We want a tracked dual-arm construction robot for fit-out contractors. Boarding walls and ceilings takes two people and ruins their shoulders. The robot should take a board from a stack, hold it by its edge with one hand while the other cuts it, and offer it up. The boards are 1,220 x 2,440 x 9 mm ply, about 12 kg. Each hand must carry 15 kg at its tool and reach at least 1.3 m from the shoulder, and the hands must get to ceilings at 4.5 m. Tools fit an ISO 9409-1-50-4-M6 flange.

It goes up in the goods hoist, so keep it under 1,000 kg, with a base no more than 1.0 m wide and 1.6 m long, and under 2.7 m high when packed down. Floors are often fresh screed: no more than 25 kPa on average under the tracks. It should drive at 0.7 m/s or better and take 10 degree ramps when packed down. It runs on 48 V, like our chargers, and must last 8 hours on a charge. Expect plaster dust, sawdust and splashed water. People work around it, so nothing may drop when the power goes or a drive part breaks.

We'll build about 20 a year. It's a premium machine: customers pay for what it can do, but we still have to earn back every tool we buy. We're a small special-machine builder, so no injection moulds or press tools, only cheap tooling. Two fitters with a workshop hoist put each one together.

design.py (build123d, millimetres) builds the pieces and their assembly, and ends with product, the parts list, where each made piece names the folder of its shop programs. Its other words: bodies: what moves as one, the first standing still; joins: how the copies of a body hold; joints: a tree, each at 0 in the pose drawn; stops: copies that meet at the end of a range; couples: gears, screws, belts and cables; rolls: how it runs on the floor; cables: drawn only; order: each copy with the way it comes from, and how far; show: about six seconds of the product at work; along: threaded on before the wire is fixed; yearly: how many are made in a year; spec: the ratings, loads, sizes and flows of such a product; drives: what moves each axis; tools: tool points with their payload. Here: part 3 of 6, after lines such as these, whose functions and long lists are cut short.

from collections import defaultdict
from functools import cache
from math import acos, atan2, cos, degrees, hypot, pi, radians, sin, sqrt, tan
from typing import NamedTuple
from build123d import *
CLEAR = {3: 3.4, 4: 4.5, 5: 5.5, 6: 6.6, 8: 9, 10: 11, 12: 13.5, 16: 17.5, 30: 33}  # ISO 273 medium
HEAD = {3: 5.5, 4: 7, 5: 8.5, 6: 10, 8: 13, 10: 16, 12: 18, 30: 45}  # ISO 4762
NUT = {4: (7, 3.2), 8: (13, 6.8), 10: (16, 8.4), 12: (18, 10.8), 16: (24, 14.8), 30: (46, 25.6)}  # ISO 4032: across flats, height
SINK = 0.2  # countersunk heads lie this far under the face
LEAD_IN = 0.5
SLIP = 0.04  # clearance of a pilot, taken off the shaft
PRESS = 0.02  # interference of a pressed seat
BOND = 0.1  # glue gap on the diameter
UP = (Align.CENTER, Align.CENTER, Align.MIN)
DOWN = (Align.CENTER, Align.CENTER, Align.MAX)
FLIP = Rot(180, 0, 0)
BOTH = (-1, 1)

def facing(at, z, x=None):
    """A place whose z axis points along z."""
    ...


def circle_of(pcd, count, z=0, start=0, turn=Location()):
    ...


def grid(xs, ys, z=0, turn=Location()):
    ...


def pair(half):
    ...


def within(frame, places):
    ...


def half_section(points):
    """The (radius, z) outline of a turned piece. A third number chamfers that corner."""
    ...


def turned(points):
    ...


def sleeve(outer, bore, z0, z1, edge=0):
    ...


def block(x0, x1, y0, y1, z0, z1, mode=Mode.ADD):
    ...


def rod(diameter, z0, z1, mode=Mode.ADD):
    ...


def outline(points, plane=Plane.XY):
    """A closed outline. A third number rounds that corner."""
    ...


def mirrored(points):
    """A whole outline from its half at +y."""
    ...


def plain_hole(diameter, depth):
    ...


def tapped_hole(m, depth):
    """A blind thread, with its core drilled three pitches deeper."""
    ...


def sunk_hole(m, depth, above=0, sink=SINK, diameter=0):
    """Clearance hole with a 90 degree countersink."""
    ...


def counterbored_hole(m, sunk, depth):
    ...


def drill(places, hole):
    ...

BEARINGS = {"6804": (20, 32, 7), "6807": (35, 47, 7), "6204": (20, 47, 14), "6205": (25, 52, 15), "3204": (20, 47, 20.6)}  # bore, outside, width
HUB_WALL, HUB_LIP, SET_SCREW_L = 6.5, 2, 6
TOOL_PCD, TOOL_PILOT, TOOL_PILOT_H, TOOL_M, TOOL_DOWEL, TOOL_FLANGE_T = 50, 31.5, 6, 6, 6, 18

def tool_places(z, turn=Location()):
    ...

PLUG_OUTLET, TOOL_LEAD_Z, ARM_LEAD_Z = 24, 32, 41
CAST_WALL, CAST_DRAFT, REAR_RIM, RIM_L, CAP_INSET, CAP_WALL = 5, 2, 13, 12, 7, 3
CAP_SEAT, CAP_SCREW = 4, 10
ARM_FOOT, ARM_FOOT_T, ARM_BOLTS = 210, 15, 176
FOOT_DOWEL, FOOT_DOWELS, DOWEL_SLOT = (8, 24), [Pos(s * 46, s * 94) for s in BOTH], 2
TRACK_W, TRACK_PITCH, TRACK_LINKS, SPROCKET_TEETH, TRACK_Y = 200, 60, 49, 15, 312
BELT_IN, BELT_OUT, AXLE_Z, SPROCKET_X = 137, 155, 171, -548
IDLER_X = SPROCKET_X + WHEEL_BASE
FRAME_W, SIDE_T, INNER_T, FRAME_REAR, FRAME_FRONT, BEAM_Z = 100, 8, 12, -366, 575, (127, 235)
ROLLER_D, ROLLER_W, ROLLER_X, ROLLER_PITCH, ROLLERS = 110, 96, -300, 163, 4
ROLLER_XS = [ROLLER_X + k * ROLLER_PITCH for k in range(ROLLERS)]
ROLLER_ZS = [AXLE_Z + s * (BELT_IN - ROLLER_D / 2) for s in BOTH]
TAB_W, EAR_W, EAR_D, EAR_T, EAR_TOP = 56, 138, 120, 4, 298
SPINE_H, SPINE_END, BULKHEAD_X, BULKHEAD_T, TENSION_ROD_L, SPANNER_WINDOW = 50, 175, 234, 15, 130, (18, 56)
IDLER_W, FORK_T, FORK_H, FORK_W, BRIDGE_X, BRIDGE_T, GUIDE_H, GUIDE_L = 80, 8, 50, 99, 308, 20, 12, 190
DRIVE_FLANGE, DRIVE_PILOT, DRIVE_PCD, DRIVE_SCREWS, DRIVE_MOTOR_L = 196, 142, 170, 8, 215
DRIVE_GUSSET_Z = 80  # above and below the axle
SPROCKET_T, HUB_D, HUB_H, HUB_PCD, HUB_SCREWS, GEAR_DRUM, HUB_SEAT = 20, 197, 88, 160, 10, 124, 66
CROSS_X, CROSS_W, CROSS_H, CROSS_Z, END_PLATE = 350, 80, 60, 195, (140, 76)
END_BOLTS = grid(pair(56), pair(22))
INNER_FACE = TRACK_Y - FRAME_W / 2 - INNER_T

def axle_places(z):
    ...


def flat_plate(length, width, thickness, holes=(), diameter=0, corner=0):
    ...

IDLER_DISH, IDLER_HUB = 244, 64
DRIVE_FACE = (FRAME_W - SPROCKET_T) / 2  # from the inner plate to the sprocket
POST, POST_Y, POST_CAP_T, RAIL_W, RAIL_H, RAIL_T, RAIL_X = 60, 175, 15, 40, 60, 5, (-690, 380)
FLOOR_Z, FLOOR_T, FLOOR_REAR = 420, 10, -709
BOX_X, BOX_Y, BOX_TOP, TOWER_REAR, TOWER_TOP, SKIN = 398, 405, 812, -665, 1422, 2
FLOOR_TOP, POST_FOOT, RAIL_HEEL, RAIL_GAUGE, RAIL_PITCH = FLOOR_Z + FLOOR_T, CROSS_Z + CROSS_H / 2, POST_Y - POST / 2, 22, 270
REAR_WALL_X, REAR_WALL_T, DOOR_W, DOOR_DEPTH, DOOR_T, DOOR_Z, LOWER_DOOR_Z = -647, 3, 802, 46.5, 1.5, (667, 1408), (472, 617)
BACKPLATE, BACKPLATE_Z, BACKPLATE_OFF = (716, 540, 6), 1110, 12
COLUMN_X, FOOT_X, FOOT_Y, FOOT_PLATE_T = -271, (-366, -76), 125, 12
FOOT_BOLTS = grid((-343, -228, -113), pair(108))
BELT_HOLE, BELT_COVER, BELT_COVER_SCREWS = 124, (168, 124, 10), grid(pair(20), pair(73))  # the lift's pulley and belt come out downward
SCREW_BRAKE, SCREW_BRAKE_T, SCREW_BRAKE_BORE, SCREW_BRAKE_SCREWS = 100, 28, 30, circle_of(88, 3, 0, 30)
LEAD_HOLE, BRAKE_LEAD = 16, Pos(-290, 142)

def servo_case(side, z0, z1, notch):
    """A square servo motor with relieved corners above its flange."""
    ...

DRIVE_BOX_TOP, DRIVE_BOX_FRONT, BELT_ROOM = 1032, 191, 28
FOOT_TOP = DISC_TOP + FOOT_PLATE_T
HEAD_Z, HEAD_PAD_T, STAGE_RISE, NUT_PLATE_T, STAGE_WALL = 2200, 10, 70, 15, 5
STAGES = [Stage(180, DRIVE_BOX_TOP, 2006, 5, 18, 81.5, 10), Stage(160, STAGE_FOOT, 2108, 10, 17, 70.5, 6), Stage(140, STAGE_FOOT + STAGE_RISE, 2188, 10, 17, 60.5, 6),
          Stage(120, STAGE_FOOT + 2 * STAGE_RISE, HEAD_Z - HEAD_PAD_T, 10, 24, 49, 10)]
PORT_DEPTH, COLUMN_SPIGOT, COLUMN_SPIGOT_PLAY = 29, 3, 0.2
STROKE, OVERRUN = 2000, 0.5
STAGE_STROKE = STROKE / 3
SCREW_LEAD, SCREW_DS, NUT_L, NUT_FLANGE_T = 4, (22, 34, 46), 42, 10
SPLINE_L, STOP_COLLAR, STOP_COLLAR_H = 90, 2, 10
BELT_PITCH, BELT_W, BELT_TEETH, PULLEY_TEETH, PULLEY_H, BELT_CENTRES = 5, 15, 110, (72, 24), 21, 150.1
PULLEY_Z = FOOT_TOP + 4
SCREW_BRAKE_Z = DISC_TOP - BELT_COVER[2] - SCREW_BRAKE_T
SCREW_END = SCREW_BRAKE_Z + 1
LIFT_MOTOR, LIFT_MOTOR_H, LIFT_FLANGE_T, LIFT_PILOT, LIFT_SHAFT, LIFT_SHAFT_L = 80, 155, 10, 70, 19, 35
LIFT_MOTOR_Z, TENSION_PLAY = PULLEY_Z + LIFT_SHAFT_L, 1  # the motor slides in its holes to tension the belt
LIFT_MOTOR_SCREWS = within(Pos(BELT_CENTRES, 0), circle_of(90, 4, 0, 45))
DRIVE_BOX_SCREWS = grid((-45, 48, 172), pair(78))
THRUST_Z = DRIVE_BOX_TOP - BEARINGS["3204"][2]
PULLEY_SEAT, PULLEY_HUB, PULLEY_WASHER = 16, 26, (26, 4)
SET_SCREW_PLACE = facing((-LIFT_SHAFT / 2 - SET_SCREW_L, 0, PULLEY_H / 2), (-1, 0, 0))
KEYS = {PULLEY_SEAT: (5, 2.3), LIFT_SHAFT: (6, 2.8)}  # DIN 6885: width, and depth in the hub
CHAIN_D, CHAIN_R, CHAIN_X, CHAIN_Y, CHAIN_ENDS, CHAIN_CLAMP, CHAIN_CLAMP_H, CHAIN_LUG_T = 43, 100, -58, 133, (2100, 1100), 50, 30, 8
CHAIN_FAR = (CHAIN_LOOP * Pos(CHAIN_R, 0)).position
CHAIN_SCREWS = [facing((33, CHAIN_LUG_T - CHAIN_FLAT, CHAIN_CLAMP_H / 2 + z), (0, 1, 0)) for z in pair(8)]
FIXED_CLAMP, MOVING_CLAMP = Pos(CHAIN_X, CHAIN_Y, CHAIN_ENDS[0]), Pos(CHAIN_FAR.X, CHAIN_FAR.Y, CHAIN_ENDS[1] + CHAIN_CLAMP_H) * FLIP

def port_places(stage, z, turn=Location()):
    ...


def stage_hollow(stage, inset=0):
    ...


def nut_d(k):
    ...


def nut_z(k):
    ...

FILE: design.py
def keyed(section, bore, top):
    """A shaft with a key from its lower end to the top of its pulley."""
    end, (key, keyway) = section[0][1], KEYS[bore]
    with BuildPart() as shaft:
        add(turned(section))
        block(0, bore / 2 + keyway - 0.6, *pair((key - SLIP / 2) / 2), end + 2, top - 2)
    return shaft.part


@cache
def make_lift_screw(k):
    """The hollow screws slide on a keyway of the one inside them. A collar on each is the upper end stop: it meets the next screw's splined foot, or the last nut."""
    outer, stop, collar = SCREW_DS[k - 1] / 2, nut_z(k) - OVERRUN, nut_z(k) + NUT_L + SPLINE_L * (k < 3) + STAGE_STROKE + OVERRUN
    top = collar + STOP_COLLAR_H
    thread = [(outer, stop), (outer, collar), (outer + STOP_COLLAR, collar), (outer + STOP_COLLAR, top, 1)]
    if k > 1:
        low, bore = nut_z(k - 1) + NUT_L, SCREW_DS[k - 2] / 2 + 0.05
        wide = bore + STOP_COLLAR + 0.25
        return turned([(bore, low + 0.05), (nut_d(k - 1) / 2, low + 0.05), (nut_d(k - 1) / 2, stop), *thread, (wide, top), (wide, low + SPLINE_L), (bore, low + SPLINE_L)])
    seat, journal, shoulder = (PULLEY_SEAT - SLIP / 2) / 2, (BEARINGS["3204"][0] + PRESS / 2) / 2, THRUST_Z + 1
    with BuildPart() as screw:
        add(keyed([(0, SCREW_END), (seat, SCREW_END, LEAD_IN), (seat, shoulder), (journal, shoulder, LEAD_IN), (journal, DRIVE_BOX_TOP), (13.5, DRIVE_BOX_TOP), (13.5, stop), *thread, (0, top)],
                  PULLEY_SEAT, PULLEY_Z + PULLEY_H))
        drill([Pos(0, 0, SCREW_END) * FLIP], plain_hole(6, 16))
    return screw.part


@cache
def make_screw_brake():
    """Holds the lift without the belt: 10 N m, against the 4.2 N m with which the full load turns the screw back. z = 0 is its lower face."""
    bore, room, t = SCREW_BRAKE_BORE / 2, SCREW_BRAKE / 2 - 12, SCREW_BRAKE_T
    with BuildPart() as brake:
        revolve(half_section([(bore, 0), (SCREW_BRAKE / 2, 0, 1), (SCREW_BRAKE / 2, t), (bore, t), (bore, t - 2), (room, t - 2), (room, t - 6.2), (bore, t - 6.2)]), Axis.Z)
        drill(within(Pos(0, 0, t), SCREW_BRAKE_SCREWS), plain_hole(CLEAR[5], t))
    return brake.part


@cache
def make_screw_brake_hub():
    """With its disc. It sits on the pulley's key, and is clamped against the pulley."""
    hub, rim, t, top, (key, keyway) = PULLEY_HUB / 2, SCREW_BRAKE / 2 - 13, SCREW_BRAKE_T, PULLEY_Z - SCREW_BRAKE_Z, KEYS[PULLEY_SEAT]
    with BuildPart() as disc:
        revolve(half_section([(PULLEY_SEAT / 2, 0), (hub, 0), (hub, t - 6.1), (rim, t - 6.1), (rim, t - 2.1), (hub, t - 2.1), (hub, top), (PULLEY_SEAT / 2, top, LEAD_IN)]), Axis.Z)
        block(0, PULLEY_SEAT / 2 + keyway, *pair(key / 2), 0, top, Mode.SUBTRACT)
    return disc.part


@cache
def make_column_foot():
    with BuildPart() as foot:
        with Locations((sum(FOOT_X) / 2 - COLUMN_X, 0)):
            add(flat_plate(FOOT_X[1] - FOOT_X[0], 2 * FOOT_Y, FOOT_PLATE_T, corner=12))
        drill(within(Pos(-COLUMN_X, 0, FOOT_PLATE_T), FOOT_BOLTS), plain_hole(CLEAR[10], FOOT_PLATE_T))
        drill([at * FLIP for at in DRIVE_BOX_SCREWS + port_places(STAGES[0], 0)], sunk_hole(10, FOOT_PLATE_T))
        drill(within(Pos(0, 0, FOOT_PLATE_T), BELT_COVER_SCREWS), plain_hole(6, FOOT_PLATE_T))
        rod(BELT_HOLE, 0, FOOT_PLATE_T, Mode.SUBTRACT)
    return foot.part


BELT_ROOM_W, BELT_ROOM_X, BELT_ROOM_R, THRUST_BORE = 132, (-66, 186), 24, 40
MOTOR_STEP_X, MOTOR_STEP = 162, (120, 96, 12)


@cache
def make_drive_box():
    """The first stage stands on its spigot."""
    half, top = STAGES[0].side / 2, DRIVE_BOX_TOP + COLUMN_SPIGOT
    with BuildPart() as box:
        block(-half, DRIVE_BOX_FRONT, -half, half, FOOT_TOP, DRIVE_BOX_TOP)
        extrude(outline(stage_hollow(STAGES[0], COLUMN_SPIGOT_PLAY), Plane.XY.offset(DRIVE_BOX_TOP)), COLUMN_SPIGOT)
        with BuildSketch(Plane.XY.offset(FOOT_TOP)):
            with Locations((sum(BELT_ROOM_X) / 2, 0)):
                RectangleRounded(BELT_ROOM_X[1] - BELT_ROOM_X[0], BELT_ROOM_W, BELT_ROOM_R)
        extrude(amount=BELT_ROOM, mode=Mode.SUBTRACT)
        rod(BEARINGS["3204"][1] - PRESS, THRUST_Z, top, Mode.SUBTRACT)
        rod(THRUST_BORE, FOOT_TOP, DRIVE_BOX_TOP, Mode.SUBTRACT)
        with BuildSketch(Plane.XY.offset(LIFT_MOTOR_Z)):
            with Locations((MOTOR_STEP_X, 0)):
                RectangleRounded(*MOTOR_STEP)
        extrude(amount=DRIVE_BOX_TOP - LIFT_MOTOR_Z, mode=Mode.SUBTRACT)
        web = LIFT_MOTOR_Z - FOOT_TOP - BELT_ROOM
        drill([Pos(BELT_CENTRES, 0, LIFT_MOTOR_Z)], plain_hole(LIFT_PILOT + 2 * TENSION_PLAY, web))
        drill(within(Pos(0, 0, LIFT_MOTOR_Z), LIFT_MOTOR_SCREWS), plain_hole(5, web))
        drill([Pos(0, 0, FOOT_TOP) * at * FLIP for at in DRIVE_BOX_SCREWS], tapped_hole(10, 22))
        drill(port_places(STAGES[0], FOOT_TOP, FLIP), plain_hole(CLEAR[10], DRIVE_BOX_TOP - FOOT_TOP))
    return box.part


@cache
def make_lift_motor():
    with BuildPart() as motor:
        servo_case(LIFT_MOTOR, 0, LIFT_MOTOR_H, 14)
        rod(LIFT_PILOT, -3, 0)
        rod(LIFT_SHAFT + 0.1, -3, 100, Mode.SUBTRACT)
        drill(circle_of(90, 4, LIFT_FLANGE_T, 45), plain_hole(CLEAR[6], LIFT_FLANGE_T))
    return motor.part


@cache
def make_lift_motor_shaft():
    journal = (LIFT_SHAFT - SLIP / 2) / 2
    return keyed([(0, -LIFT_SHAFT_L), (journal, -LIFT_SHAFT_L, LEAD_IN), (journal, 99.9), (0, 99.9)], LIFT_SHAFT, PULLEY_H - LIFT_SHAFT_L)


def pulley_r(teeth):
    """To the tips of its teeth."""
    return teeth * BELT_PITCH / (2 * pi) - 0.57


@cache
def make_pulley(teeth, bore):
    """The screw's pulley slips on, and its hub clamps the thrust bearing. The motor's has a set screw opposite the key."""
    tip, (key, keyway), on_screw = pulley_r(teeth), KEYS[bore], bore == PULLEY_SEAT
    height = THRUST_Z - PULLEY_Z if on_screw else PULLEY_H
    with BuildPart() as pulley:
        rod(PULLEY_HUB, 0, height)
        rod(2 * tip, 0, PULLEY_H)
        with Locations(*circle_of(2 * tip - 1.2, teeth, 2)):
            Cylinder(1.55, PULLEY_H - 4, align=UP, mode=Mode.SUBTRACT)
        for z in (0.5, PULLEY_H - 2):
            rod(2 * tip + 6, z, z + 1.5)
        rod(bore, 0, height, Mode.SUBTRACT)
        block(0, bore / 2 + keyway, *pair(key / 2), 0, height, Mode.SUBTRACT)
        if not on_screw:
            drill([SET_SCREW_PLACE * Pos(0, 0, 4)], plain_hole(4, SET_SCREW_L + 5))
    return pulley.part


@cache
def make_pulley_washer():
    return sleeve(PULLEY_WASHER[0], CLEAR[6], 0, PULLEY_WASHER[1])


@cache
def make_lift_belt():
    with BuildPart() as belt:
        for grow, mode in ((1.75, Mode.ADD), (0.02, Mode.SUBTRACT)):
            big, small = (pulley_r(teeth) + grow for teeth in PULLEY_TEETH)
            way = Vector(big - small, sqrt(BELT_CENTRES**2 - (big - small) ** 2)) / BELT_CENTRES
            with BuildSketch():
                Circle(big)
                with Locations((BELT_CENTRES, 0)):
                    Circle(small)
                add(outline(mirrored([(BELT_CENTRES + way.X * small, way.Y * small), (way.X * big, way.Y * big)])))
            extrude(amount=BELT_W, mode=mode)
    return belt.part


# ================================================================ carriage, in the robot's coordinates
HEAD_PLATE_T, HEAD_HALF, HEAD_BOLTS = 15, 100, grid(pair(84), pair(84))
HANGER_X, HANGER_T, HANGER_BEND, HANGER_NECK, HANGER_WIDE, HANGER_SHOULDER = -120, 10, 12, 52, 110, 1705
WAIST, WAIST_Z, WAIST_FLAT, WAIST_RUN = 68, 1581, 33, 85  # room for the shoulders to swing
HANGER_TOP = HEAD_Z + HEAD_PLATE_T + HANGER_T
SHELF_Z, SHELF_T, SHELF_FRONT, SHELF_Y, SHELF_NOTCH = 1192, 10, 178, 300, (135, 85)
ARM_X, ARM_Y = 6, 177
SPINE_W, SPINE_T, SPINE_DEPTH, SPINE_Z = 80, 15, 42, 1250  # blade, two webs and this flange make a box
HEAD_PAD = 70  # half its width: it lies flush with the third stage
GUSSET_Y, GUSSET_T, GUSSET_H, GUSSET_L, RIB_H, RIB_XS = 48, 8, 230, 230, 45, (-55, 62)
KNEE_X, KNEE_H, KNEE_LEAD = 74, 170, (124, 2140)  # from the column's axis
KNEE_GROMMET = facing((KNEE_LEAD[0], SPINE_W / 2 + GUSSET_T, KNEE_LEAD[1]), (0, 1, 0))  # the camera head's cable comes up inside the spine
CHAIN_BRACKET_T = 6
CAMERA_BOLTS = circle_of(144, 4, 0, 0)
HANGER_BACK = HANGER_X - HANGER_T - COLUMN_X  # from the column's axis


def hanger_head():
    return outline(mirrored([(HANGER_BACK - HANGER_BEND, HANGER_NECK), (HEAD_HALF, HANGER_NECK, 8), (HEAD_HALF, HEAD_HALF, 8), (4 - HEAD_HALF, HEAD_HALF, 8)]))


def hanger_blade():
    """Height and half width."""
    waist = [(WAIST_Z + WAIST_RUN, HANGER_WIDE, 20), (WAIST_Z + WAIST_FLAT, WAIST, 20), (WAIST_Z - WAIST_FLAT, WAIST, 20), (WAIST_Z - WAIST_RUN, HANGER_WIDE, 20)]
    return outline(mirrored([(HANGER_TOP - HANGER_T - HANGER_BEND, HANGER_NECK), (HANGER_SHOULDER, HANGER_NECK, 28), (HANGER_SHOULDER, HANGER_WIDE, 28), *waist, (SHELF_Z - SHELF_T, HANGER_WIDE)]))


@cache
def make_hanger():
    """From the column's axis, with z = 0 under its head."""
    back, low = HANGER_BACK, HANGER_TOP - HANGER_T
    with BuildPart() as hanger:
        extrude(hanger_head(), HANGER_T)
        with BuildSketch(Plane.YZ.offset(back - HANGER_BEND)):
            Rectangle(2 * HANGER_NECK, HANGER_T, align=(Align.CENTER, Align.MIN))
        revolve(axis=Axis((back - HANGER_BEND, 0, -HANGER_BEND), (0, 1, 0)), revolution_arc=90)
        extrude(Plane((back, 0, -low), (0, 0, 1), (1, 0, 0)) * hanger_blade(), HANGER_T)
        drill(within(Pos(0, 0, HANGER_T), HEAD_BOLTS), plain_hole(CLEAR[10], HANGER_T))
        drill(port_places(STAGES[3], HANGER_T), sunk_hole(10, HANGER_T))
        drill(within(Pos(0, 0, HANGER_T), CAMERA_BOLTS), plain_hole(6, HANGER_T))
    return hanger.part


@cache
def make_head_plate():
    """The hanger's head is bolted on it, not welded."""
    with BuildPart() as plate:
        extrude(outline(mirrored([(HANGER_BACK - HANGER_BEND, HANGER_NECK - 6), (HEAD_HALF, HANGER_NECK - 6, 8), (HEAD_HALF, HEAD_HALF, 8), (4 - HEAD_HALF, HEAD_HALF, 8)])), HEAD_PLATE_T)
        drill(within(Pos(0, 0, HEAD_PLATE_T), HEAD_BOLTS), plain_hole(CLEAR[10], HEAD_PLATE_T))
        drill(port_places(STAGES[3], HEAD_PLATE_T), plain_hole(CLEAR[10], HEAD_PLATE_T))
    return plate.part


@cache
def make_head_pad():
    """Doubles the head plate from the column to the spine."""
    with BuildPart() as pad:
        extrude(outline(mirrored([(HANGER_BACK, HANGER_NECK), (HEAD_HALF, HANGER_NECK, 20), (KNEE_X, HEAD_PAD, 20), (-HEAD_PAD, HEAD_PAD, 12)])), HEAD_PAD_T)
        drill(port_places(STAGES[3], HEAD_PAD_T), plain_hole(CLEAR[10], HEAD_PAD_T))
    return pad.part


@cache
def make_carriage_spine():
    return flat_plate(SPINE_W, STAGES[3].top - SPINE_Z, SPINE_T)


@cache
def make_knee():
    """A web of the spine; its top runs out toward the column, and takes the moment into the head."""
    back, top = HANGER_BACK - SPINE_DEPTH, STAGES[3].top
    with BuildPart() as knee:
        extrude(outline([(HANGER_BACK, SPINE_Z), (HANGER_BACK, top), (KNEE_X, top), (KNEE_X, top - 12), (back - 11, top - KNEE_H / 2, 300), (back, top - KNEE_H, 300), (back, SPINE_Z)]), GUSSET_T)
        drill([Pos(*KNEE_LEAD, GUSSET_T)], plain_hole(LEAD_HOLE, GUSSET_T))
    return knee.part


@cache
def make_chain_bracket():
    """Hangs under the shelf, and carries the chain's moving end. From the column's axis."""
    rear, post, low, top = CHAIN_FAR.X + 23, HANGER_X - COLUMN_X, CHAIN_ENDS[1], SHELF_Z - SHELF_T
    with BuildPart() as bracket:
        extrude(outline([(rear, low, 4), (post, low, 20), (post + 40, low + 40, 20), (post + 40, top), (post, top), (post, low + CHAIN_CLAMP_H, 10), (rear, low + CHAIN_CLAMP_H, 4)]), CHAIN_BRACKET_T)
        drill([Pos(at.position.X, at.position.Z, CHAIN_BRACKET_T) for at in within(MOVING_CLAMP, CHAIN_SCREWS)], plain_hole(4, CHAIN_BRACKET_T))
    return bracket.part


def under_arms(places, z):
    return [Pos(ARM_X, s * ARM_Y, z) * at for s in BOTH for at in places]


@cache
def make_shelf():
    x, y = SHELF_NOTCH
    with BuildPart() as shelf:
        extrude(outline(mirrored([(x, y, 20), (SHELF_FRONT, y, 12), (SHELF_FRONT, SHELF_Y, 8), (HANGER_X, SHELF_Y, 8)])), SHELF_T)
        drill(under_arms(grid(pair(ARM_BOLTS / 2), pair(ARM_BOLTS / 2)), SHELF_T), plain_hole(CLEAR[12], SHELF_T))
        drill(under_arms(FOOT_DOWELS, SHELF_T), plain_hole(FOOT_DOWEL[0], SHELF_T))
    return shelf.part


@cache
def make_gusset():
    with BuildPart() as gusset:
        extrude(outline([(0, 0), (GUSSET_L, 0), (GUSSET_L, 20), (20, GUSSET_H), (0, GUSSET_H)]), GUSSET_T)
    return gusset.part


@cache
def make_shelf_rib():
    with BuildPart() as rib:
        extrude(outline([(-SHELF_Y + 20, 0), (SHELF_Y - 20, 0), (SHELF_Y - 20, -8), (100, -RIB_H), (-100, -RIB_H), (-SHELF_Y + 20, -8)]), GUSSET_T)
    return rib.part


# ================================================================ camera head; z = 0 is the top of the carriage
CAMERA_FOOT_D, CAMERA_FOOT_H, CAMERA_FLANGE, CAMERA_FLANGE_T, CAMERA_RIBS = 124, 50, 160, 6, 36
TABLE_D, TABLE_H, TABLE_OUT, TABLE_BORE, TABLE_CASE_PCD, TABLE_PCD = 84, 34, 50, 20, 70, 36
PAN_Z = CAMERA_FOOT_H + 2
CAMERA_PORT = Rot(0, 0, 112.5) * facing((TABLE_D / 2, 0, PAN_Z - TABLE_H + 10), (1, 0, 0))  # the pan table's socket
HEAD_FRONT, HEAD_REAR, HEAD_W, HEAD_TOP, HEAD_BEVEL, HEAD_WALL, LID_H = 91, 72, 132, 186, 18, 4, 16
TILT_Z, TILT = 120, 16

POD_Y, POD_X, POD_Z, POD_WALL, HOOD_X, HOOD_Z, BEZEL_T = (69, 155), (-58, 50), (-56, 50), 3, 59, 26, 4
LENS_D, LENS_Z, LAMP, LAMP_Z = 54, -22, (64, 22), 26
POD_MID, POD_W, POD_BOSS = sum(POD_Y) / 2, POD_Y[1] - POD_Y[0], 16


@cache
def make_camera_foot():
    seat = PAN_Z - TABLE_H - 2
    with BuildPart() as foot:
        rod(CAMERA_FLANGE, 0, CAMERA_FLANGE_T)
        rod(CAMERA_FOOT_D, 0, CAMERA_FOOT_H)
        with Locations(*circle_of(CAMERA_FOOT_D, CAMERA_RIBS, CAMERA_FOOT_H, 5)):
            Box(3, 4, 14, align=DOWN, mode=Mode.SUBTRACT)
        rod(CAMERA_FOOT_D - 8, seat, CAMERA_FOOT_H, Mode.SUBTRACT)
        rod(TABLE_BORE + 36, 0, seat, Mode.SUBTRACT)
        drill(within(Pos(0, 0, CAMERA_FLANGE_T), CAMERA_BOLTS), plain_hole(CLEAR[6], CAMERA_FLANGE_T))
        drill(circle_of(TABLE_CASE_PCD, 4, 0, 45, FLIP), counterbored_hole(4, seat - 6, seat))
        drill([CAMERA_PORT * FLIP], plain_hole(14, CAMERA_FOOT_D))
    return foot.part


@cache
def make_table_case():
    """Hollow rotary table: stepper, worm and bearing in one case."""
    with BuildPart() as case:
        add(turned([(TABLE_BORE / 2 + 1, 0), (TABLE_D / 2, 0, 1), (TABLE_D / 2, TABLE_H, 1), (TABLE_OUT / 2 + 0.05, TABLE_H), (TABLE_OUT / 2 + 0.05, 10), (TABLE_BORE / 2 + 1, 10)]))
        drill(circle_of(TABLE_CASE_PCD, 4, 0, 45, FLIP), plain_hole(4, 9))
    return case.part


@cache
def make_table_output():
    with BuildPart() as table:
        add(sleeve(TABLE_OUT, TABLE_BORE + SLIP, 10.1, TABLE_H + 2))
        drill(circle_of(TABLE_PCD, 4, TABLE_H + 2, 45), plain_hole(4, 9))
    return table.part


def head_outline(inset, z):
    front, half, bevel = HEAD_FRONT - inset, HEAD_W / 2 - inset, HEAD_BEVEL - 0.6 * inset
    return outline(mirrored([(front, half - bevel), (front - bevel, half), (inset - HEAD_REAR, half, 28 - inset)]), Plane.XY.offset(z))


LID_SCREWS = [Pos(HEAD_FRONT - 9, 0), Pos(9 - HEAD_REAR, 0)]
TILT_TABLE = facing((0, HEAD_W / 2 - HEAD_WALL, TILT_Z), (0, -1, 0), (1, 0, 0))
TILT_BEARING = facing((0, -HEAD_W / 2, TILT_Z), (0, 1, 0), (1, 0, 0))


@cache
def make_camera_body():
    top = HEAD_TOP - LID_H
    with BuildPart() as body:
        extrude(head_outline(0, PAN_Z), top - PAN_Z)
        extrude(head_outline(HEAD_WALL, PAN_Z + HEAD_WALL), top - PAN_Z, mode=Mode.SUBTRACT)
        with Locations(*within(Pos(0, 0, top), LID_SCREWS)):
            Cylinder(7, 20, align=DOWN)
        with Locations(TILT_BEARING):
            Cylinder(22, 10, align=UP)
        drill([TILT_BEARING * FLIP], plain_hole(BEARINGS["6804"][1] - 2 * PRESS, BEARINGS["6804"][2]))
        drill([TILT_BEARING * FLIP], plain_hole(28, HEAD_W))
        drill(within(TILT_TABLE, circle_of(TABLE_CASE_PCD, 4, -HEAD_WALL, 45, FLIP)), sunk_hole(4, HEAD_WALL))
        drill([Pos(0, 0, PAN_Z + HEAD_WALL)], plain_hole(TABLE_BORE, HEAD_WALL))
        drill(circle_of(TABLE_PCD, 4, PAN_Z + HEAD_WALL, 45), plain_hole(CLEAR[4], HEAD_WALL))
        drill(within(Pos(0, 0, top), LID_SCREWS), plain_hole(3.3, 16))
    return body.part


@cache
def make_camera_lid():
    low = HEAD_TOP - LID_H
    with BuildPart() as lid:
        extrude(head_outline(0, low), LID_H)
        chamfer(lid.faces().sort_by(Axis.Z)[-1].edges(), 4)
        extrude(head_outline(HEAD_BEVEL, low), LID_H - CAP_WALL, mode=Mode.SUBTRACT)
        drill(within(Pos(0, 0, HEAD_TOP), LID_SCREWS), counterbored_hole(4, LID_H - CAP_SEAT, LID_H))
    return lid.part


TILT_SHAFT_L, TILT_WAY, TILT_HOLE, TILT_HOLE_Z = 2 * (POD_Y[0] + POD_BOSS), 13, 12, 15
TILT_HUB, TILT_HUB_T = 46, 10
POD_HUB, POD_SCREW_Y, POD_SLIP = 34, POD_Y[0] + 9.5, 0.3
BEZEL_SCREWS, POD_WINDOW = grid(pair(POD_W / 2 - 7), (POD_Z[0] + 6, POD_Z[1] - 6)), (72, 96, 2)


@cache
def make_tilt_shaft():
    with BuildPart() as shaft:
        add(sleeve(TABLE_BORE + PRESS / 2, TILT_WAY, -TILT_SHAFT_L / 2, TILT_SHAFT_L / 2))
        drill([facing((TABLE_BORE / 2 + 1, 0, TILT_HOLE_Z), (1, 0, 0))], plain_hole(TILT_HOLE, TABLE_BORE / 2))  # way in for the pods' leads
        drill([facing((0, TABLE_BORE / 2 + 1, z), (0, 1, 0)) for z in pair(POD_SCREW_Y)], plain_hole(3, TABLE_BORE / 2))
    return shaft.part


TILT_HUB_SCREW = facing((TABLE_BORE / 2 + SET_SCREW_L, 0, TILT_HUB_T / 2), (1, 0, 0))


@cache
def make_tilt_hub():
    """Screwed on the tilt table; a set screw holds the shaft in it."""
    with BuildPart() as hub:
        add(sleeve(TILT_HUB, TABLE_BORE + SLIP, 0, TILT_HUB_T, LEAD_IN))
        drill(circle_of(TABLE_PCD, 4, TILT_HUB_T, 45), plain_hole(CLEAR[4], TILT_HUB_T))
        drill([facing((TILT_HUB / 2, 0, TILT_HUB_T / 2), (1, 0, 0))], plain_hole(4, TILT_HUB / 2))
    return hub.part


@cache
def make_lead_bush():
    return sleeve(TILT_HOLE, TILT_HOLE - 2, 0, 4, 0.3)


def pod_screw(side, x):
    """The cross screw that holds a pod on the shaft."""
    return facing((x, side * (POD_SCREW_Y - POD_MID), 0), (1, 0, 0))


def pod_front(z=0):
    """x across, y up, z forward from the pod's rim."""
    return facing((POD_X[1] + z, 0, 0), (1, 0, 0), (0, 1, 0))


CAMERA_UNIT, CAMERA_UNIT_SCREWS, CAMERA_LENS_L = (44, 84, 31), grid([0], (-30, 15)), 16
CAMERA_UNIT_X, CAMERA_POST, CAMERA_SOCKET = 12, 13, Pos(0, -8)  # it stands on two posts, with room behind it for its plug and the lead's slack


@cache
def make_camera_pod(side):
    """From the tilt axis, with y = 0 in its own middle."""
    half = POD_W / 2
    with BuildPart() as pod:
        block(*POD_X, -half, half, *POD_Z)
        extrude(outline([(POD_X[0] - 1, HOOD_Z), (POD_X[1] + 2, HOOD_Z), (HOOD_X, POD_Z[1] + 2), (HOOD_X, POD_Z[1] + 5), (POD_X[0] - 1, POD_Z[1] + 5, 10)], Plane.XZ), half + 1.5, both=True)  # sunshade
        block(POD_X[1], HOOD_X, -half - 0.01 + 1.5, half + 0.01 - 1.5, POD_Z[0], POD_Z[1] + 1, Mode.SUBTRACT)
        block(POD_X[0] + POD_WALL, POD_X[1], POD_WALL - half, half - POD_WALL, POD_Z[0] + POD_WALL, POD_Z[1] - POD_WALL, Mode.SUBTRACT)
        hub = facing((0, -side * half, 0), (0, side, 0))
        with Locations(hub):
            Cylinder(POD_HUB / 2, POD_BOSS, align=UP)
        drill([hub * FLIP], plain_hole(TABLE_BORE + POD_SLIP, POD_BOSS))
        drill([pod_screw(side, POD_HUB / 2)], counterbored_hole(3, 1, POD_HUB / 2))
        with Locations(*within(pod_front(), BEZEL_SCREWS)):
            Cylinder(4.5, 14, align=DOWN)
        drill(within(pod_front(), BEZEL_SCREWS), plain_hole(2.2, 11))
        posts, depth = within(facing((POD_X[0], 0, 0), (-1, 0, 0), (0, -1, 0)), CAMERA_UNIT_SCREWS), CAMERA_UNIT_X - POD_X[0]
        with Locations(*posts):
            Cylinder(CAMERA_POST / 2, depth, align=DOWN)
        drill(posts, counterbored_hole(4, depth - POD_WALL, depth))
    return pod.part


def bezel_windows():
    with BuildSketch() as windows:
        with Locations((0, LENS_Z)):
            Circle(LENS_D / 2)
        with Locations((0, LAMP_Z)):
            SlotOverall(*LAMP)
    return windows.sketch


@cache
def make_pod_bezel():
    with BuildPart() as bezel:
        block(2 - POD_W / 2, POD_W / 2 - 2, POD_Z[0], POD_Z[1], 0, BEZEL_T)
        extrude(bezel_windows(), BEZEL_T, mode=Mode.SUBTRACT)
        drill(within(Pos(0, 0, BEZEL_T), BEZEL_SCREWS), plain_hole(CLEAR[3], BEZEL_T))
    return bezel.part


@cache
def make_pod_window():
    return flat_plate(*POD_WINDOW, corner=16)


@cache
def make_camera_unit():
    """z forward from its back, y up."""
    width, height, length = CAMERA_UNIT
    front = length - CAMERA_LENS_L
    with BuildPart() as unit:
        block(*pair(width / 2), -48, height - 48, 0, front)
        with Locations((0, LENS_Z, front)):
            add(turned([(0, 0), (width / 2 - 1, 0), (width / 2 - 1, CAMERA_LENS_L, 2), (0, CAMERA_LENS_L)]))
        block(*pair(width / 2), LAMP_Z - 8, LAMP_Z + 8, front, length)
        with Locations(CAMERA_SOCKET):
            Box(10, 7, 12, align=DOWN)  # with the lead's plug in it
        drill([at * FLIP for at in CAMERA_UNIT_SCREWS], plain_hole(4, 9))
    return unit.part


# ================================================================ tools; z points away from the tool flange's face
TOOL_PLATE_T, WEDGE_X, WEDGE_W, WEDGE_H, CHEEK_T = 10, (-55, 60), 96, 122, 6
SPINDLE_X, SPINDLE_D, SPINDLE_Z, SPINDLE_CAP = 107, 52, (-36, 131), 34
CLAMP_Z, CLAMP_W, CLAMP_SLIT, CLAMP_SCREW_Y, CLAMP_LUG = (54, 112), 86, 2, 35, 32
CLAMP_BOLTS = grid(pair(24), pair(14))
SHROUD_D, SHROUD_END, SHROUD_WALL, BRUSH_H, DUCT_D, DUCT_X, DUCT_Z = 84, 174, 3, 22, 38, 70, 140
CUTTER_D, CUTTER_GAP, DOWEL_L = 6, 1, 20
TOOL_TIP = SHROUD_END + BRUSH_H
SHROUD_SCREWS = circle_of(SPINDLE_D + 15, 8)[3:6]


def tool_plate_holes(thickness):
    drill(tool_places(thickness), counterbored_hole(TOOL_M, 6.5, thickness) if thickness > TOOL_PLATE_T else plain_hole(CLEAR[TOOL_M], thickness))
    drill([Pos(0, 0, thickness)], plain_hole(TOOL_PILOT, thickness))
    drill([Pos(-TOOL_PCD / 2, 0, thickness)], plain_hole(TOOL_DOWEL, thickness))


@cache
def make_pilot_ring():
    """Pressed into the tool's plate, a slip fit in the flange."""
    slip, tight, end = (TOOL_PILOT - SLIP) / 2, TOOL_PILOT / 2 + PRESS, TOOL_PILOT_H - 0.5
    return turned([(11, -end, LEAD_IN), (slip, -end, LEAD_IN), (slip, 0), (tight, LEAD_IN), (tight, end, LEAD_IN), (11, end, LEAD_IN)])


@cache
def make_dowel(d, length):
    return turned([(0, 0), (d / 2, 0, d / 10), (d / 2, length, d / 10), (0, length)])


@cache
def make_bracket_top():
    with BuildPart() as plate:
        block(*WEDGE_X, -WEDGE_W / 2, WEDGE_W / 2, 0, TOOL_PLATE_T)
        tool_plate_holes(TOOL_PLATE_T)
    return plate.part


@cache
def make_bracket_front():
    """y runs away from the flange."""
    with BuildPart() as plate:
        block(-WEDGE_W / 2, WEDGE_W / 2, TOOL_PLATE_T, WEDGE_H, 0, TOOL_PLATE_T)
        drill(within(Pos(0, sum(CLAMP_Z) / 2, TOOL_PLATE_T), CLAMP_BOLTS), plain_hole(CLEAR[6], TOOL_PLATE_T))
        drill([Pos(0, TOOL_LEAD_Z, TOOL_PLATE_T)], plain_hole(LEAD_HOLE, TOOL_PLATE_T))
    return plate.part


@cache
def make_bracket_cheek():
    front = WEDGE_X[1] - TOOL_PLATE_T
    with BuildPart() as cheek:
        extrude(outline([(WEDGE_X[0] + 4, TOOL_PLATE_T), (front, TOOL_PLATE_T), (front, WEDGE_H - 2), (front - 3, WEDGE_H - 2), (WEDGE_X[0] + 4, TOOL_PLATE_T + 3)]), CHEEK_T)
    return cheek.part


def clamp_screw_places(x):
    return [facing((x, y, z), (1, 0, 0)) for y in pair(CLAMP_SCREW_Y) for z in (CLAMP_Z[0] + 15, CLAMP_Z[1] - 15)]


@cache
def make_spindle_clamp():
    """From the spindle's axis."""
    with BuildPart() as clamp:
        block(WEDGE_X[1] - SPINDLE_X, -CLAMP_SLIT / 2, -CLAMP_W / 2, CLAMP_W / 2, *CLAMP_Z)
        rod(SPINDLE_D, *CLAMP_Z, Mode.SUBTRACT)
        drill(clamp_screw_places(-CLAMP_SLIT / 2), tapped_hole(6, 15))
        drill(within(facing((WEDGE_X[1] - SPINDLE_X, 0, sum(CLAMP_Z) / 2), (-1, 0, 0), (0, 1, 0)), CLAMP_BOLTS), tapped_hole(6, 12))
        drill(within(Pos(0, 0, CLAMP_Z[1]), SHROUD_SCREWS), tapped_hole(4, 8.5))
    return clamp.part


@cache
def make_clamp_cap():
    with BuildPart() as cap:
        block(CLAMP_SLIT / 2, CLAMP_LUG, -CLAMP_W / 2, CLAMP_W / 2, *CLAMP_Z)
        rod(SPINDLE_D, *CLAMP_Z, Mode.SUBTRACT)
        drill(clamp_screw_places(CLAMP_LUG), plain_hole(CLEAR[6], CLAMP_LUG))
    return cap.part


@cache
def make_spindle():
    top, nose = SPINDLE_Z
    return turned([(0, top + 6), (4, top + 6), (4, top + 1), (17, top + 1), (17, top), (SPINDLE_D / 2 + 2, top, 4), (SPINDLE_D / 2 + 2, top + SPINDLE_CAP),
                   (SPINDLE_D / 2 - 2, top + SPINDLE_CAP), (SPINDLE_D / 2 - 2, top + SPINDLE_CAP + 5), (SPINDLE_D / 2, top + SPINDLE_CAP + 5), (SPINDLE_D / 2, nose, 4), (4.03, nose), (4.03, 20), (0, 20)])


@cache
def make_spindle_shaft():
    """With its ER11 collet chuck."""
    nose = SPINDLE_Z[1]
    return turned([(0, 20.1), (4, 20.1), (4, nose + 2), (8, nose + 2), (8, nose + 22), (9.5, nose + 22), (9.5, nose + 36, 2), (CUTTER_D / 2, nose + 36), (CUTTER_D / 2, nose + 16), (0, nose + 16)])


@cache
def make_cutter():
    tip = TOOL_TIP - CUTTER_GAP
    with BuildPart() as cutter:
        add(turned([(0, SPINDLE_Z[1] + 16), (CUTTER_D / 2, SPINDLE_Z[1] + 16), (CUTTER_D / 2, tip, 0.3), (0, tip)]))
        with Locations(*circle_of(CUTTER_D - 1, 2, tip, 0, Pos(0, 1.5, 0))):  # two straight flutes
            Box(3, 3, 22, align=DOWN, mode=Mode.SUBTRACT)
    return cutter.part


@cache
def make_dust_shroud():
    low, inner = CLAMP_Z[1], SHROUD_D / 2 - SHROUD_WALL
    with BuildPart() as shroud:
        for wall, mode in ((0, Mode.ADD), (SHROUD_WALL, Mode.SUBTRACT)):
            rod(SHROUD_D - 2 * wall, low + wall, SHROUD_END, mode)
            with Locations(facing((0, 0, DUCT_Z), (1, 0, 0))):
                Cylinder(DUCT_D / 2 - 2 - wall, DUCT_X, align=UP, mode=mode)
            with Locations((DUCT_X, 0)):
                rod(DUCT_D - 2 * wall, DUCT_Z - 44, DUCT_Z + DUCT_D / 2 + 1 - wall, mode)
        rod(SPINDLE_D + 1, low, low + SHROUD_WALL, Mode.SUBTRACT)
        drill(within(Pos(0, 0, low + SHROUD_WALL), SHROUD_SCREWS), plain_hole(CLEAR[4], SHROUD_WALL))
    return shroud.part


@cache
def make_brush():
    with BuildPart() as brush:
        add(turned([(SHROUD_D / 2 + BOND / 2, SHROUD_END - 6), (SHROUD_D / 2 + 3, SHROUD_END - 6), (SHROUD_D / 2 + 3, TOOL_TIP), (SHROUD_D / 2 - 2, TOOL_TIP), (SHROUD_D / 2 - 2, SHROUD_END), (SHROUD_D / 2 + BOND / 2, SHROUD_END)]))
        with Locations(*circle_of(SHROUD_D, 36, TOOL_TIP)):  # between the tufts
            Box(12, 1.5, BRUSH_H - 2, align=DOWN, mode=Mode.SUBTRACT)
    return brush.part


# The gripper, whose x points down across the panel
ADAPTER, ADAPTER_T, GRIPPER, GRIPPER_FOOT, GRIP_STROKE = (86, 104), 12, (84, 76, 60), 8, 20
GRIPPER_SPACER = 32  # room for the tool's plug
GRIPPER_Z = ADAPTER_T + GRIPPER_SPACER
GRIPPER_SCREWS, JAW_SCREWS = grid(pair(32), pair(45)), grid(pair(20), (12, 30))
JAW_T, JAW_L, JAW_W, FINGER_T, FINGER_L, FINGER_W, GRIP_DEPTH = 12, 40, 60, 10, 84, 120, 40
JAW_Z = GRIPPER_Z + GRIPPER[2]
PANEL, PANEL_Y = (1220, 2440, 9), 527
PAD_T, PAD_L, PAD_SQUEEZE = 3, 34, 0.4
PRONG_X, PRONG_W, PRONG_L = 130, 40, 244
EDGE_STOPS = grid(pair(PRONG_X), [FINGER_L - GRIP_DEPTH - HEAD[8] / 2], FINGER_T)
JAW_X = PANEL[2] / 2 + PAD_T - PAD_SQUEEZE + FINGER_T


@cache
def make_gripper_adapter():
    with BuildPart() as plate:
        add(flat_plate(*ADAPTER, ADAPTER_T, GRIPPER_SCREWS, 5, 8))
        tool_plate_holes(ADAPTER_T)
    return plate.part


@cache
def make_gripper_spacer():
    return sleeve(12, 5.3, 0, GRIPPER_SPACER)


def jaw_face(side):
    """The inner face of a jaw, looking at the panel; y runs away from the flange."""
    return facing((side * JAW_X, 0, JAW_Z), (-side, 0, 0), (0, -side, 0))


def jaw(side):
    block(side * JAW_X, side * (JAW_X + JAW_T), -JAW_W / 2, JAW_W / 2, JAW_Z - 20, JAW_Z + JAW_L)
    drill(within(jaw_face(side), JAW_SCREWS), plain_hole(CLEAR[6], JAW_T))


@cache
def make_gripper_body():
    """With its fixed jaw."""
    length, width, height = GRIPPER
    with BuildPart() as body:
        block(-JAW_X - JAW_T - GRIP_STROKE - 4, length / 2, -width / 2, width / 2, GRIPPER_Z, JAW_Z)
        chamfer(body.edges().filter_by(Axis.Z), 3)
        jaw(1)
        block(-JAW_X - JAW_T - GRIP_STROKE - 0.05, -JAW_X + 2, -JAW_W / 2 - 0.05, JAW_W / 2 + 0.05, JAW_Z - 20.05, JAW_Z, Mode.SUBTRACT)
        block(-JAW_X - JAW_T - GRIP_STROKE - 0.05, 10, -JAW_W / 2 - 4.05, JAW_W / 2 + 4.05, JAW_Z - 20.05, JAW_Z - 11.95, Mode.SUBTRACT)
        block(-length / 2 + 3, length / 2 - 3, -ADAPTER[1] / 2, ADAPTER[1] / 2, GRIPPER_Z, GRIPPER_Z + GRIPPER_FOOT)
        drill(within(Pos(0, 0, GRIPPER_Z + GRIPPER_FOOT), GRIPPER_SCREWS), plain_hole(CLEAR[5], GRIPPER_FOOT))
    return body.part


@cache
def make_gripper_slide():
    with BuildPart() as slide:
        jaw(-1)
        block(-JAW_X - JAW_T, 8, -JAW_W / 2 - 4, JAW_W / 2 + 4, JAW_Z - 20, JAW_Z - 12)
    return slide.part


@cache
def make_finger():
    with BuildPart() as finger:
        extrude(outline([(-JAW_W / 2, 2), (JAW_W / 2, 2), (FINGER_W / 2, JAW_L, 10), (FINGER_W / 2, FINGER_L, 10), (-FINGER_W / 2, FINGER_L, 10), (-FINGER_W / 2, JAW_L, 10)]), FINGER_T)
        drill(within(Pos(0, 0, FINGER_T), JAW_SCREWS), plain_hole(6, FINGER_T))
    return finger.part


@cache
def make_panel_fork():
    """The lower finger: its prongs carry the panel's overhang, and two screw heads its edge."""
    inner, outer = PRONG_X - PRONG_W / 2, PRONG_X + PRONG_W / 2
    half = [(JAW_W / 2, 2), (outer, JAW_L / 2, 10), (outer, PRONG_L, 10), (inner, PRONG_L, 10), (inner, FINGER_L, 10)]
    with BuildPart() as fork:
        extrude(outline([*half, *[(-x, *rest) for x, *rest in half[::-1]]]), FINGER_T)
        drill(within(Pos(0, 0, FINGER_T), JAW_SCREWS), plain_hole(6, FINGER_T))
        drill(EDGE_STOPS, plain_hole(8, FINGER_T))
    return fork.part


@cache
def make_finger_pad():
    return flat_plate(FINGER_W - 4, PAD_L, PAD_T, corner=8)


@cache
def make_prong_pad():
    return flat_plate(PRONG_W - 4, PAD_L, PAD_T, corner=8)


@cache
def make_panel():
    return flat_plate(*PANEL)


# ================================================================ where everything goes, and in which order
PLACES, BODIES, JOINS = defaultdict(list), defaultdict(list, frame=[]), []
JOINTS, COUPLES, DRIVES, STOPS, TOOLS, CABLES = [], [], [], [], [], []
X, Y, Z = Vector(1, 0, 0), Vector(0, 1, 0), Vector(0, 0, 1)
HERE = Location()
# Every screw gets thread locker, which also seals the tapped holes that pass through the wall of an arm.
SCREW_KINDS = {"Cap screw": "ISO4762", "Countersunk screw": "ISO10642", "Button screw": "ISO7380", "Bright screw": "ISO4762"}


def numbers(vector):
    return [round(v, 5) + 0 for v in vector]


def axis_of(frame):
    return frame.z_axis.direction


def copy(body, piece, at):
    PLACES[piece].append(at)
    BODIES[body].append(name := f"{piece}-{len(PLACES[piece])}")
    return name


class Bench(list):
    """The steps that build one group."""

    def step(self, names, way, travel):
        self.append({"put": names, "from": numbers(way), "travel": travel} if self else {"put": names})
        return names

    def put(self, body, piece, at, way=Z, travel=100, **joins):
        """One copy; joins are given as kind=[copies]."""
        name = copy(body, piece, at)
        JOINS.extend([name, other, kind] for kind, others in joins.items() for other in others)
        return self.step([name], way, travel)[0]

    def each(self, body, piece, places, way=Z, travel=100, **joins):
        names = [copy(body, piece, at) for at in places]
        JOINS.extend([name, other, kind] for name in names for kind, others in joins.items() for other in others)
        return self.step(names, way, travel)

    def unit(self, parts, way=Z, travel=100):
        return self.step([copy(*part) for part in parts], way, travel)

    def screws(self, body, kind, m, length, places, sink=SINK, approach=()):
        """approach: the moves, from the hole outward, that lead to screws which can't come straight from outside."""
        ways = defaultdict(list)
        for at in places:
            ways[tuple(numbers(axis_of(at)))].append(at * Pos(0, 0, -sink * (kind == "Countersunk screw")))
        for way, group in ways.items():
            self.each(body, f"{kind} M{m}x{length}", group, way, length + 3)
            if approach:
                self.by_way_of(Vector(way) * (length + 16), *approach)

    def by_way_of(self, *moves):
        """The last step comes along several straight moves."""
        self[-1] = {"put": self[-1]["put"], "path": [numbers(move) for move in moves]}

    def group(self, name, bench, way=Z, travel=100):
        self.append({"group": name, "steps": bench})
        self.append({"put": ["@" + name], "from": numbers(way), "travel": travel} if len(self) > 1 else {"put": ["@" + name]})

    def bearing(self, number, at, inner_body, shaft, outer_body, seat, way, travel=40):
        inner, outer = self.unit([(inner_body, f"Inner ring {number}", at), (outer_body, f"Outer ring {number}", at)], way, travel)
        JOINS.extend([ring, other, "press"] for ring, other in ((inner, shaft), (outer, seat)) if other)
        return inner, outer


def joint(name, on, moves, frame, limits=None, kind="hinge"):
    JOINTS.append({"name": name, "type": kind, "on": on, "moves": moves, "at": numbers(frame.position), "axis": numbers(axis_of(frame)), **({"range": list(limits)} if limits else {})})


def drive(name, by, rated, peak, speed, brake=True):
    DRIVES.append({"joint": name, "by": list(by), "rated": rated, "peak": peak, "speed": speed, "brake": brake})


def upright(y, thickness):
    """A plate in x and z, centred on y."""
    return Pos(0, y + thickness / 2, 0) * Rot(90, 0, 0)


def build_track_unit(order, side, hand):
    bench, middle, out = Bench(), side * TRACK_Y, Y * side
    outward = lambda x, across, z: facing((x, middle + side * across, z), out, X)
    lengthwise = lambda x: facing((x, middle, AXLE_Z), X, Y)
    inner = bench.put("frame", "Inner side plate", upright(middle - side * (FRAME_W + INNER_T) / 2, INNER_T))
    ties = [bench.put("frame", piece, lengthwise(x), out, 120, weld=[inner]) for piece, x in (("Frame spine", FRAME_REAR + SIDE_T), ("Frame end", FRAME_REAR), ("Bulkhead", BULKHEAD_X))]
    gussets = [facing((FRAME_REAR, middle - side * FRAME_W / 2, AXLE_Z + z - side * SIDE_T / 2), Z * side, X) for z in pair(DRIVE_GUSSET_Z)]
    bench.each("frame", "Drive gusset", gussets, out, 120, weld=[inner, ties[1]])
    guides = lambda s: [upright(middle + s * (FRAME_W - FORK_T) / 2, FORK_T) * Pos(IDLER_X - 45, AXLE_Z + z) for z in pair((FORK_H + GUIDE_H + 1) / 2)]
    bench.each("frame", "Fork guide", guides(-side), out, 120, weld=[inner])
    cheek = Bench()
    outer = cheek.put("frame", "Outer side plate", upright(middle + side * (FRAME_W + SIDE_T) / 2, SIDE_T))
    cheek.each("frame", "Fork guide", guides(side), -out, 20, weld=[outer])
    cheek.each("frame", "Roller ear", within(upright(middle + side * (FRAME_W / 2 + SIDE_T + EAR_T / 2), EAR_T), grid(ROLLER_XS, ROLLER_ZS[1:])), out, 20, weld=[outer])
    JOINS.extend([outer, tie, "weld"] for tie in ties)
    bench.group(f"{hand} outer plate", cheek, out, 40)

    wheel, fork, name = Bench(), Bench(), f"{hand} idler"
    idler = wheel.put(name, "Idler", outward(IDLER_X, 0, AXLE_Z))
    axle = wheel.put("frame", "Idler axle", outward(IDLER_X, 0, AXLE_Z), out)
    for s in BOTH:
        wheel.bearing("6205", facing((IDLER_X, middle + s * (IDLER_HUB / 2 - BEARINGS["6205"][2]), AXLE_Z), Y * s), "frame", axle, name, idler, Y * s)
        wheel.put("frame", "Idler spacer", facing((IDLER_X, middle + s * IDLER_HUB / 2, AXLE_Z), Y * s), Y * s, 15)
    joint(name, "frame", name, facing((IDLER_X, middle, AXLE_Z), Y))
    bridge = fork.put("frame", "Fork bridge", lengthwise(BRIDGE_X))
    arms = [facing((IDLER_X, middle + s * (FORK_W / 2 - FORK_T), AXLE_Z), Y * s, X) for s in BOTH]
    for at in arms:
        fork.put("frame", "Fork arm", at, axis_of(at), 20, weld=[bridge])
    fork.put("frame", "Tension rod", lengthwise(BRIDGE_X + BRIDGE_T), -X, 20)
    fork.put("frame", "Nut M16", lengthwise(BULKHEAD_X + BULKHEAD_T), -X, 70)
    fork.group(f"{hand} idler wheel", wheel, X, 200)
    fork.screws("frame", "Countersunk screw", 10, 25, [at * Pos(0, 0, FORK_T) for at in arms])
    bench.group(f"{hand} fork", fork, X, 350)
    bench.append({"put": [copy("frame", "Nut M16", lengthwise(BULKHEAD_X - NUT[16][1]))], "path": [[-38, 0, 0], [0, 0, -150]]})

    rollers = {}
    for k, at in enumerate(axle_places(0)):
        wheel, name, x, z = Bench(), f"{hand} roller {k + 1}", at.position.X, at.position.Y
        roller = rollers[name] = wheel.put(name, "Top roller" if z > AXLE_Z else "Roller", outward(x, 0, z))
        axle = wheel.put("frame", "Roller axle", outward(x, 0, z), out, 110)
        for s in BOTH:
            wheel.bearing("6204", facing((x, middle + s * (ROLLER_W / 2 - BEARINGS["6204"][2]), z), Y * s), "frame", axle, name, roller, Y * s)
            wheel.put("frame", "Support washer", facing((x, middle + s * ROLLER_W / 2, z), Y * s), Y * s, 5)
        bench.group(name, wheel, Z if z > AXLE_Z else -Z, 130)
        joint(name, "frame", name, facing((x, middle, z), Y))
    bolts = [(x, z) for x in ROLLER_XS for z in ROLLER_ZS]
    bench.screws("frame", "Button screw", 10, 25, [outward(x, FRAME_W / 2 + SIDE_T + EAR_T * (z > AXLE_Z), z) for x, z in bolts] + [outward(x, -FRAME_W / 2 - INNER_T, z) * FLIP for x, z in bolts])

    name, seat = f"{hand} track", outward(SPROCKET_X, -FRAME_W / 2, AXLE_Z)
    hub = facing(seat.position, out, -Z)
    motor = bench.unit([("frame", "Travel motor", seat), (name, "Travel hub", hub)], out, 330)
    bench.screws("frame", "Cap screw", 10, 25, within(seat, circle_of(DRIVE_PCD, DRIVE_SCREWS, -INNER_T, 22.5, FLIP)))
    sprocket = bench.put(name, "Sprocket", hub * Pos(0, 0, DRIVE_FACE), out, 110)
    bench.put(name, "Hub cap", hub * Pos(0, 0, DRIVE_FACE + SPROCKET_T), out)
    bench.screws(name, "Cap screw", 10, 100, within(hub, circle_of(HUB_PCD, HUB_SCREWS, DRIVE_FACE + SPROCKET_T + HUB_SEAT)))
    order.group(f"{hand} track frame", bench, out, 250)
    order.screws("frame", "Bright screw", 10, 20, [outward(s * CROSS_X, -FRAME_W / 2 - INNER_T - SIDE_T, CROSS_Z) * at * FLIP for s in BOTH for at in END_BOLTS])
    track = copy("frame", "Track", Pos(SPROCKET_X, middle, AXLE_Z))
    order.append({"put": [track], "in_place": "wound"})  # endless: it is levered over the drawn-back idler, which the tension nuts then push out
    joint(name, "frame", name, facing((SPROCKET_X, middle, AXLE_Z), Y))
    drive(name, motor, 400, 900, 320)
    COUPLES.append({"follows": f"{hand} idler", "drive": name, "between": [sprocket, idler], "belt": track})
    COUPLES.extend({"follows": wheel, "drive": name, "between": [sprocket, roller], "belt": track} for wheel, roller in rollers.items())


def build_chassis(order):
    bench, halves = Bench(), []
    for s in BOTH:
        half = Bench()
        tube = half.put("frame", "Cross tube", facing((s * CROSS_X, SIDE_T - INNER_FACE, CROSS_Z), Y, X))
        for t in BOTH:
            half.put("frame", "End plate", facing((s * CROSS_X, t * (INNER_FACE - SIDE_T), CROSS_Z), Y * t, X), Y * t, 20, weld=[tube])
        posts = half.each("frame", "Post", grid([s * CROSS_X], pair(POST_Y), POST_FOOT), weld=[tube])
        for post, at in zip(posts, grid([s * CROSS_X], pair(POST_Y), BOX_TOP - POST_CAP_T)):
            half.put("frame", "Post cap", at, Z, 20, weld=[post])
        bench.group("front portal" if s > 0 else "rear portal", half, X * s)
        halves.append(posts)
    for t, posts in zip(BOTH, zip(*halves)):
        bench.put("frame", "Floor rail", facing((sum(RAIL_X) / 2, t * RAIL_HEEL, FLOOR_Z), X * t, -Y * t), Z, 500, weld=posts)
    order.group("chassis", bench)


BACKPLATE_PLACE = facing((-BOX_X - SKIN - BACKPLATE_OFF, 0, BACKPLATE_Z), -X, -Y)


def door_face(zs):
    return facing((REAR_WALL_X - DOOR_DEPTH, 0, sum(zs) / 2), X, Y)
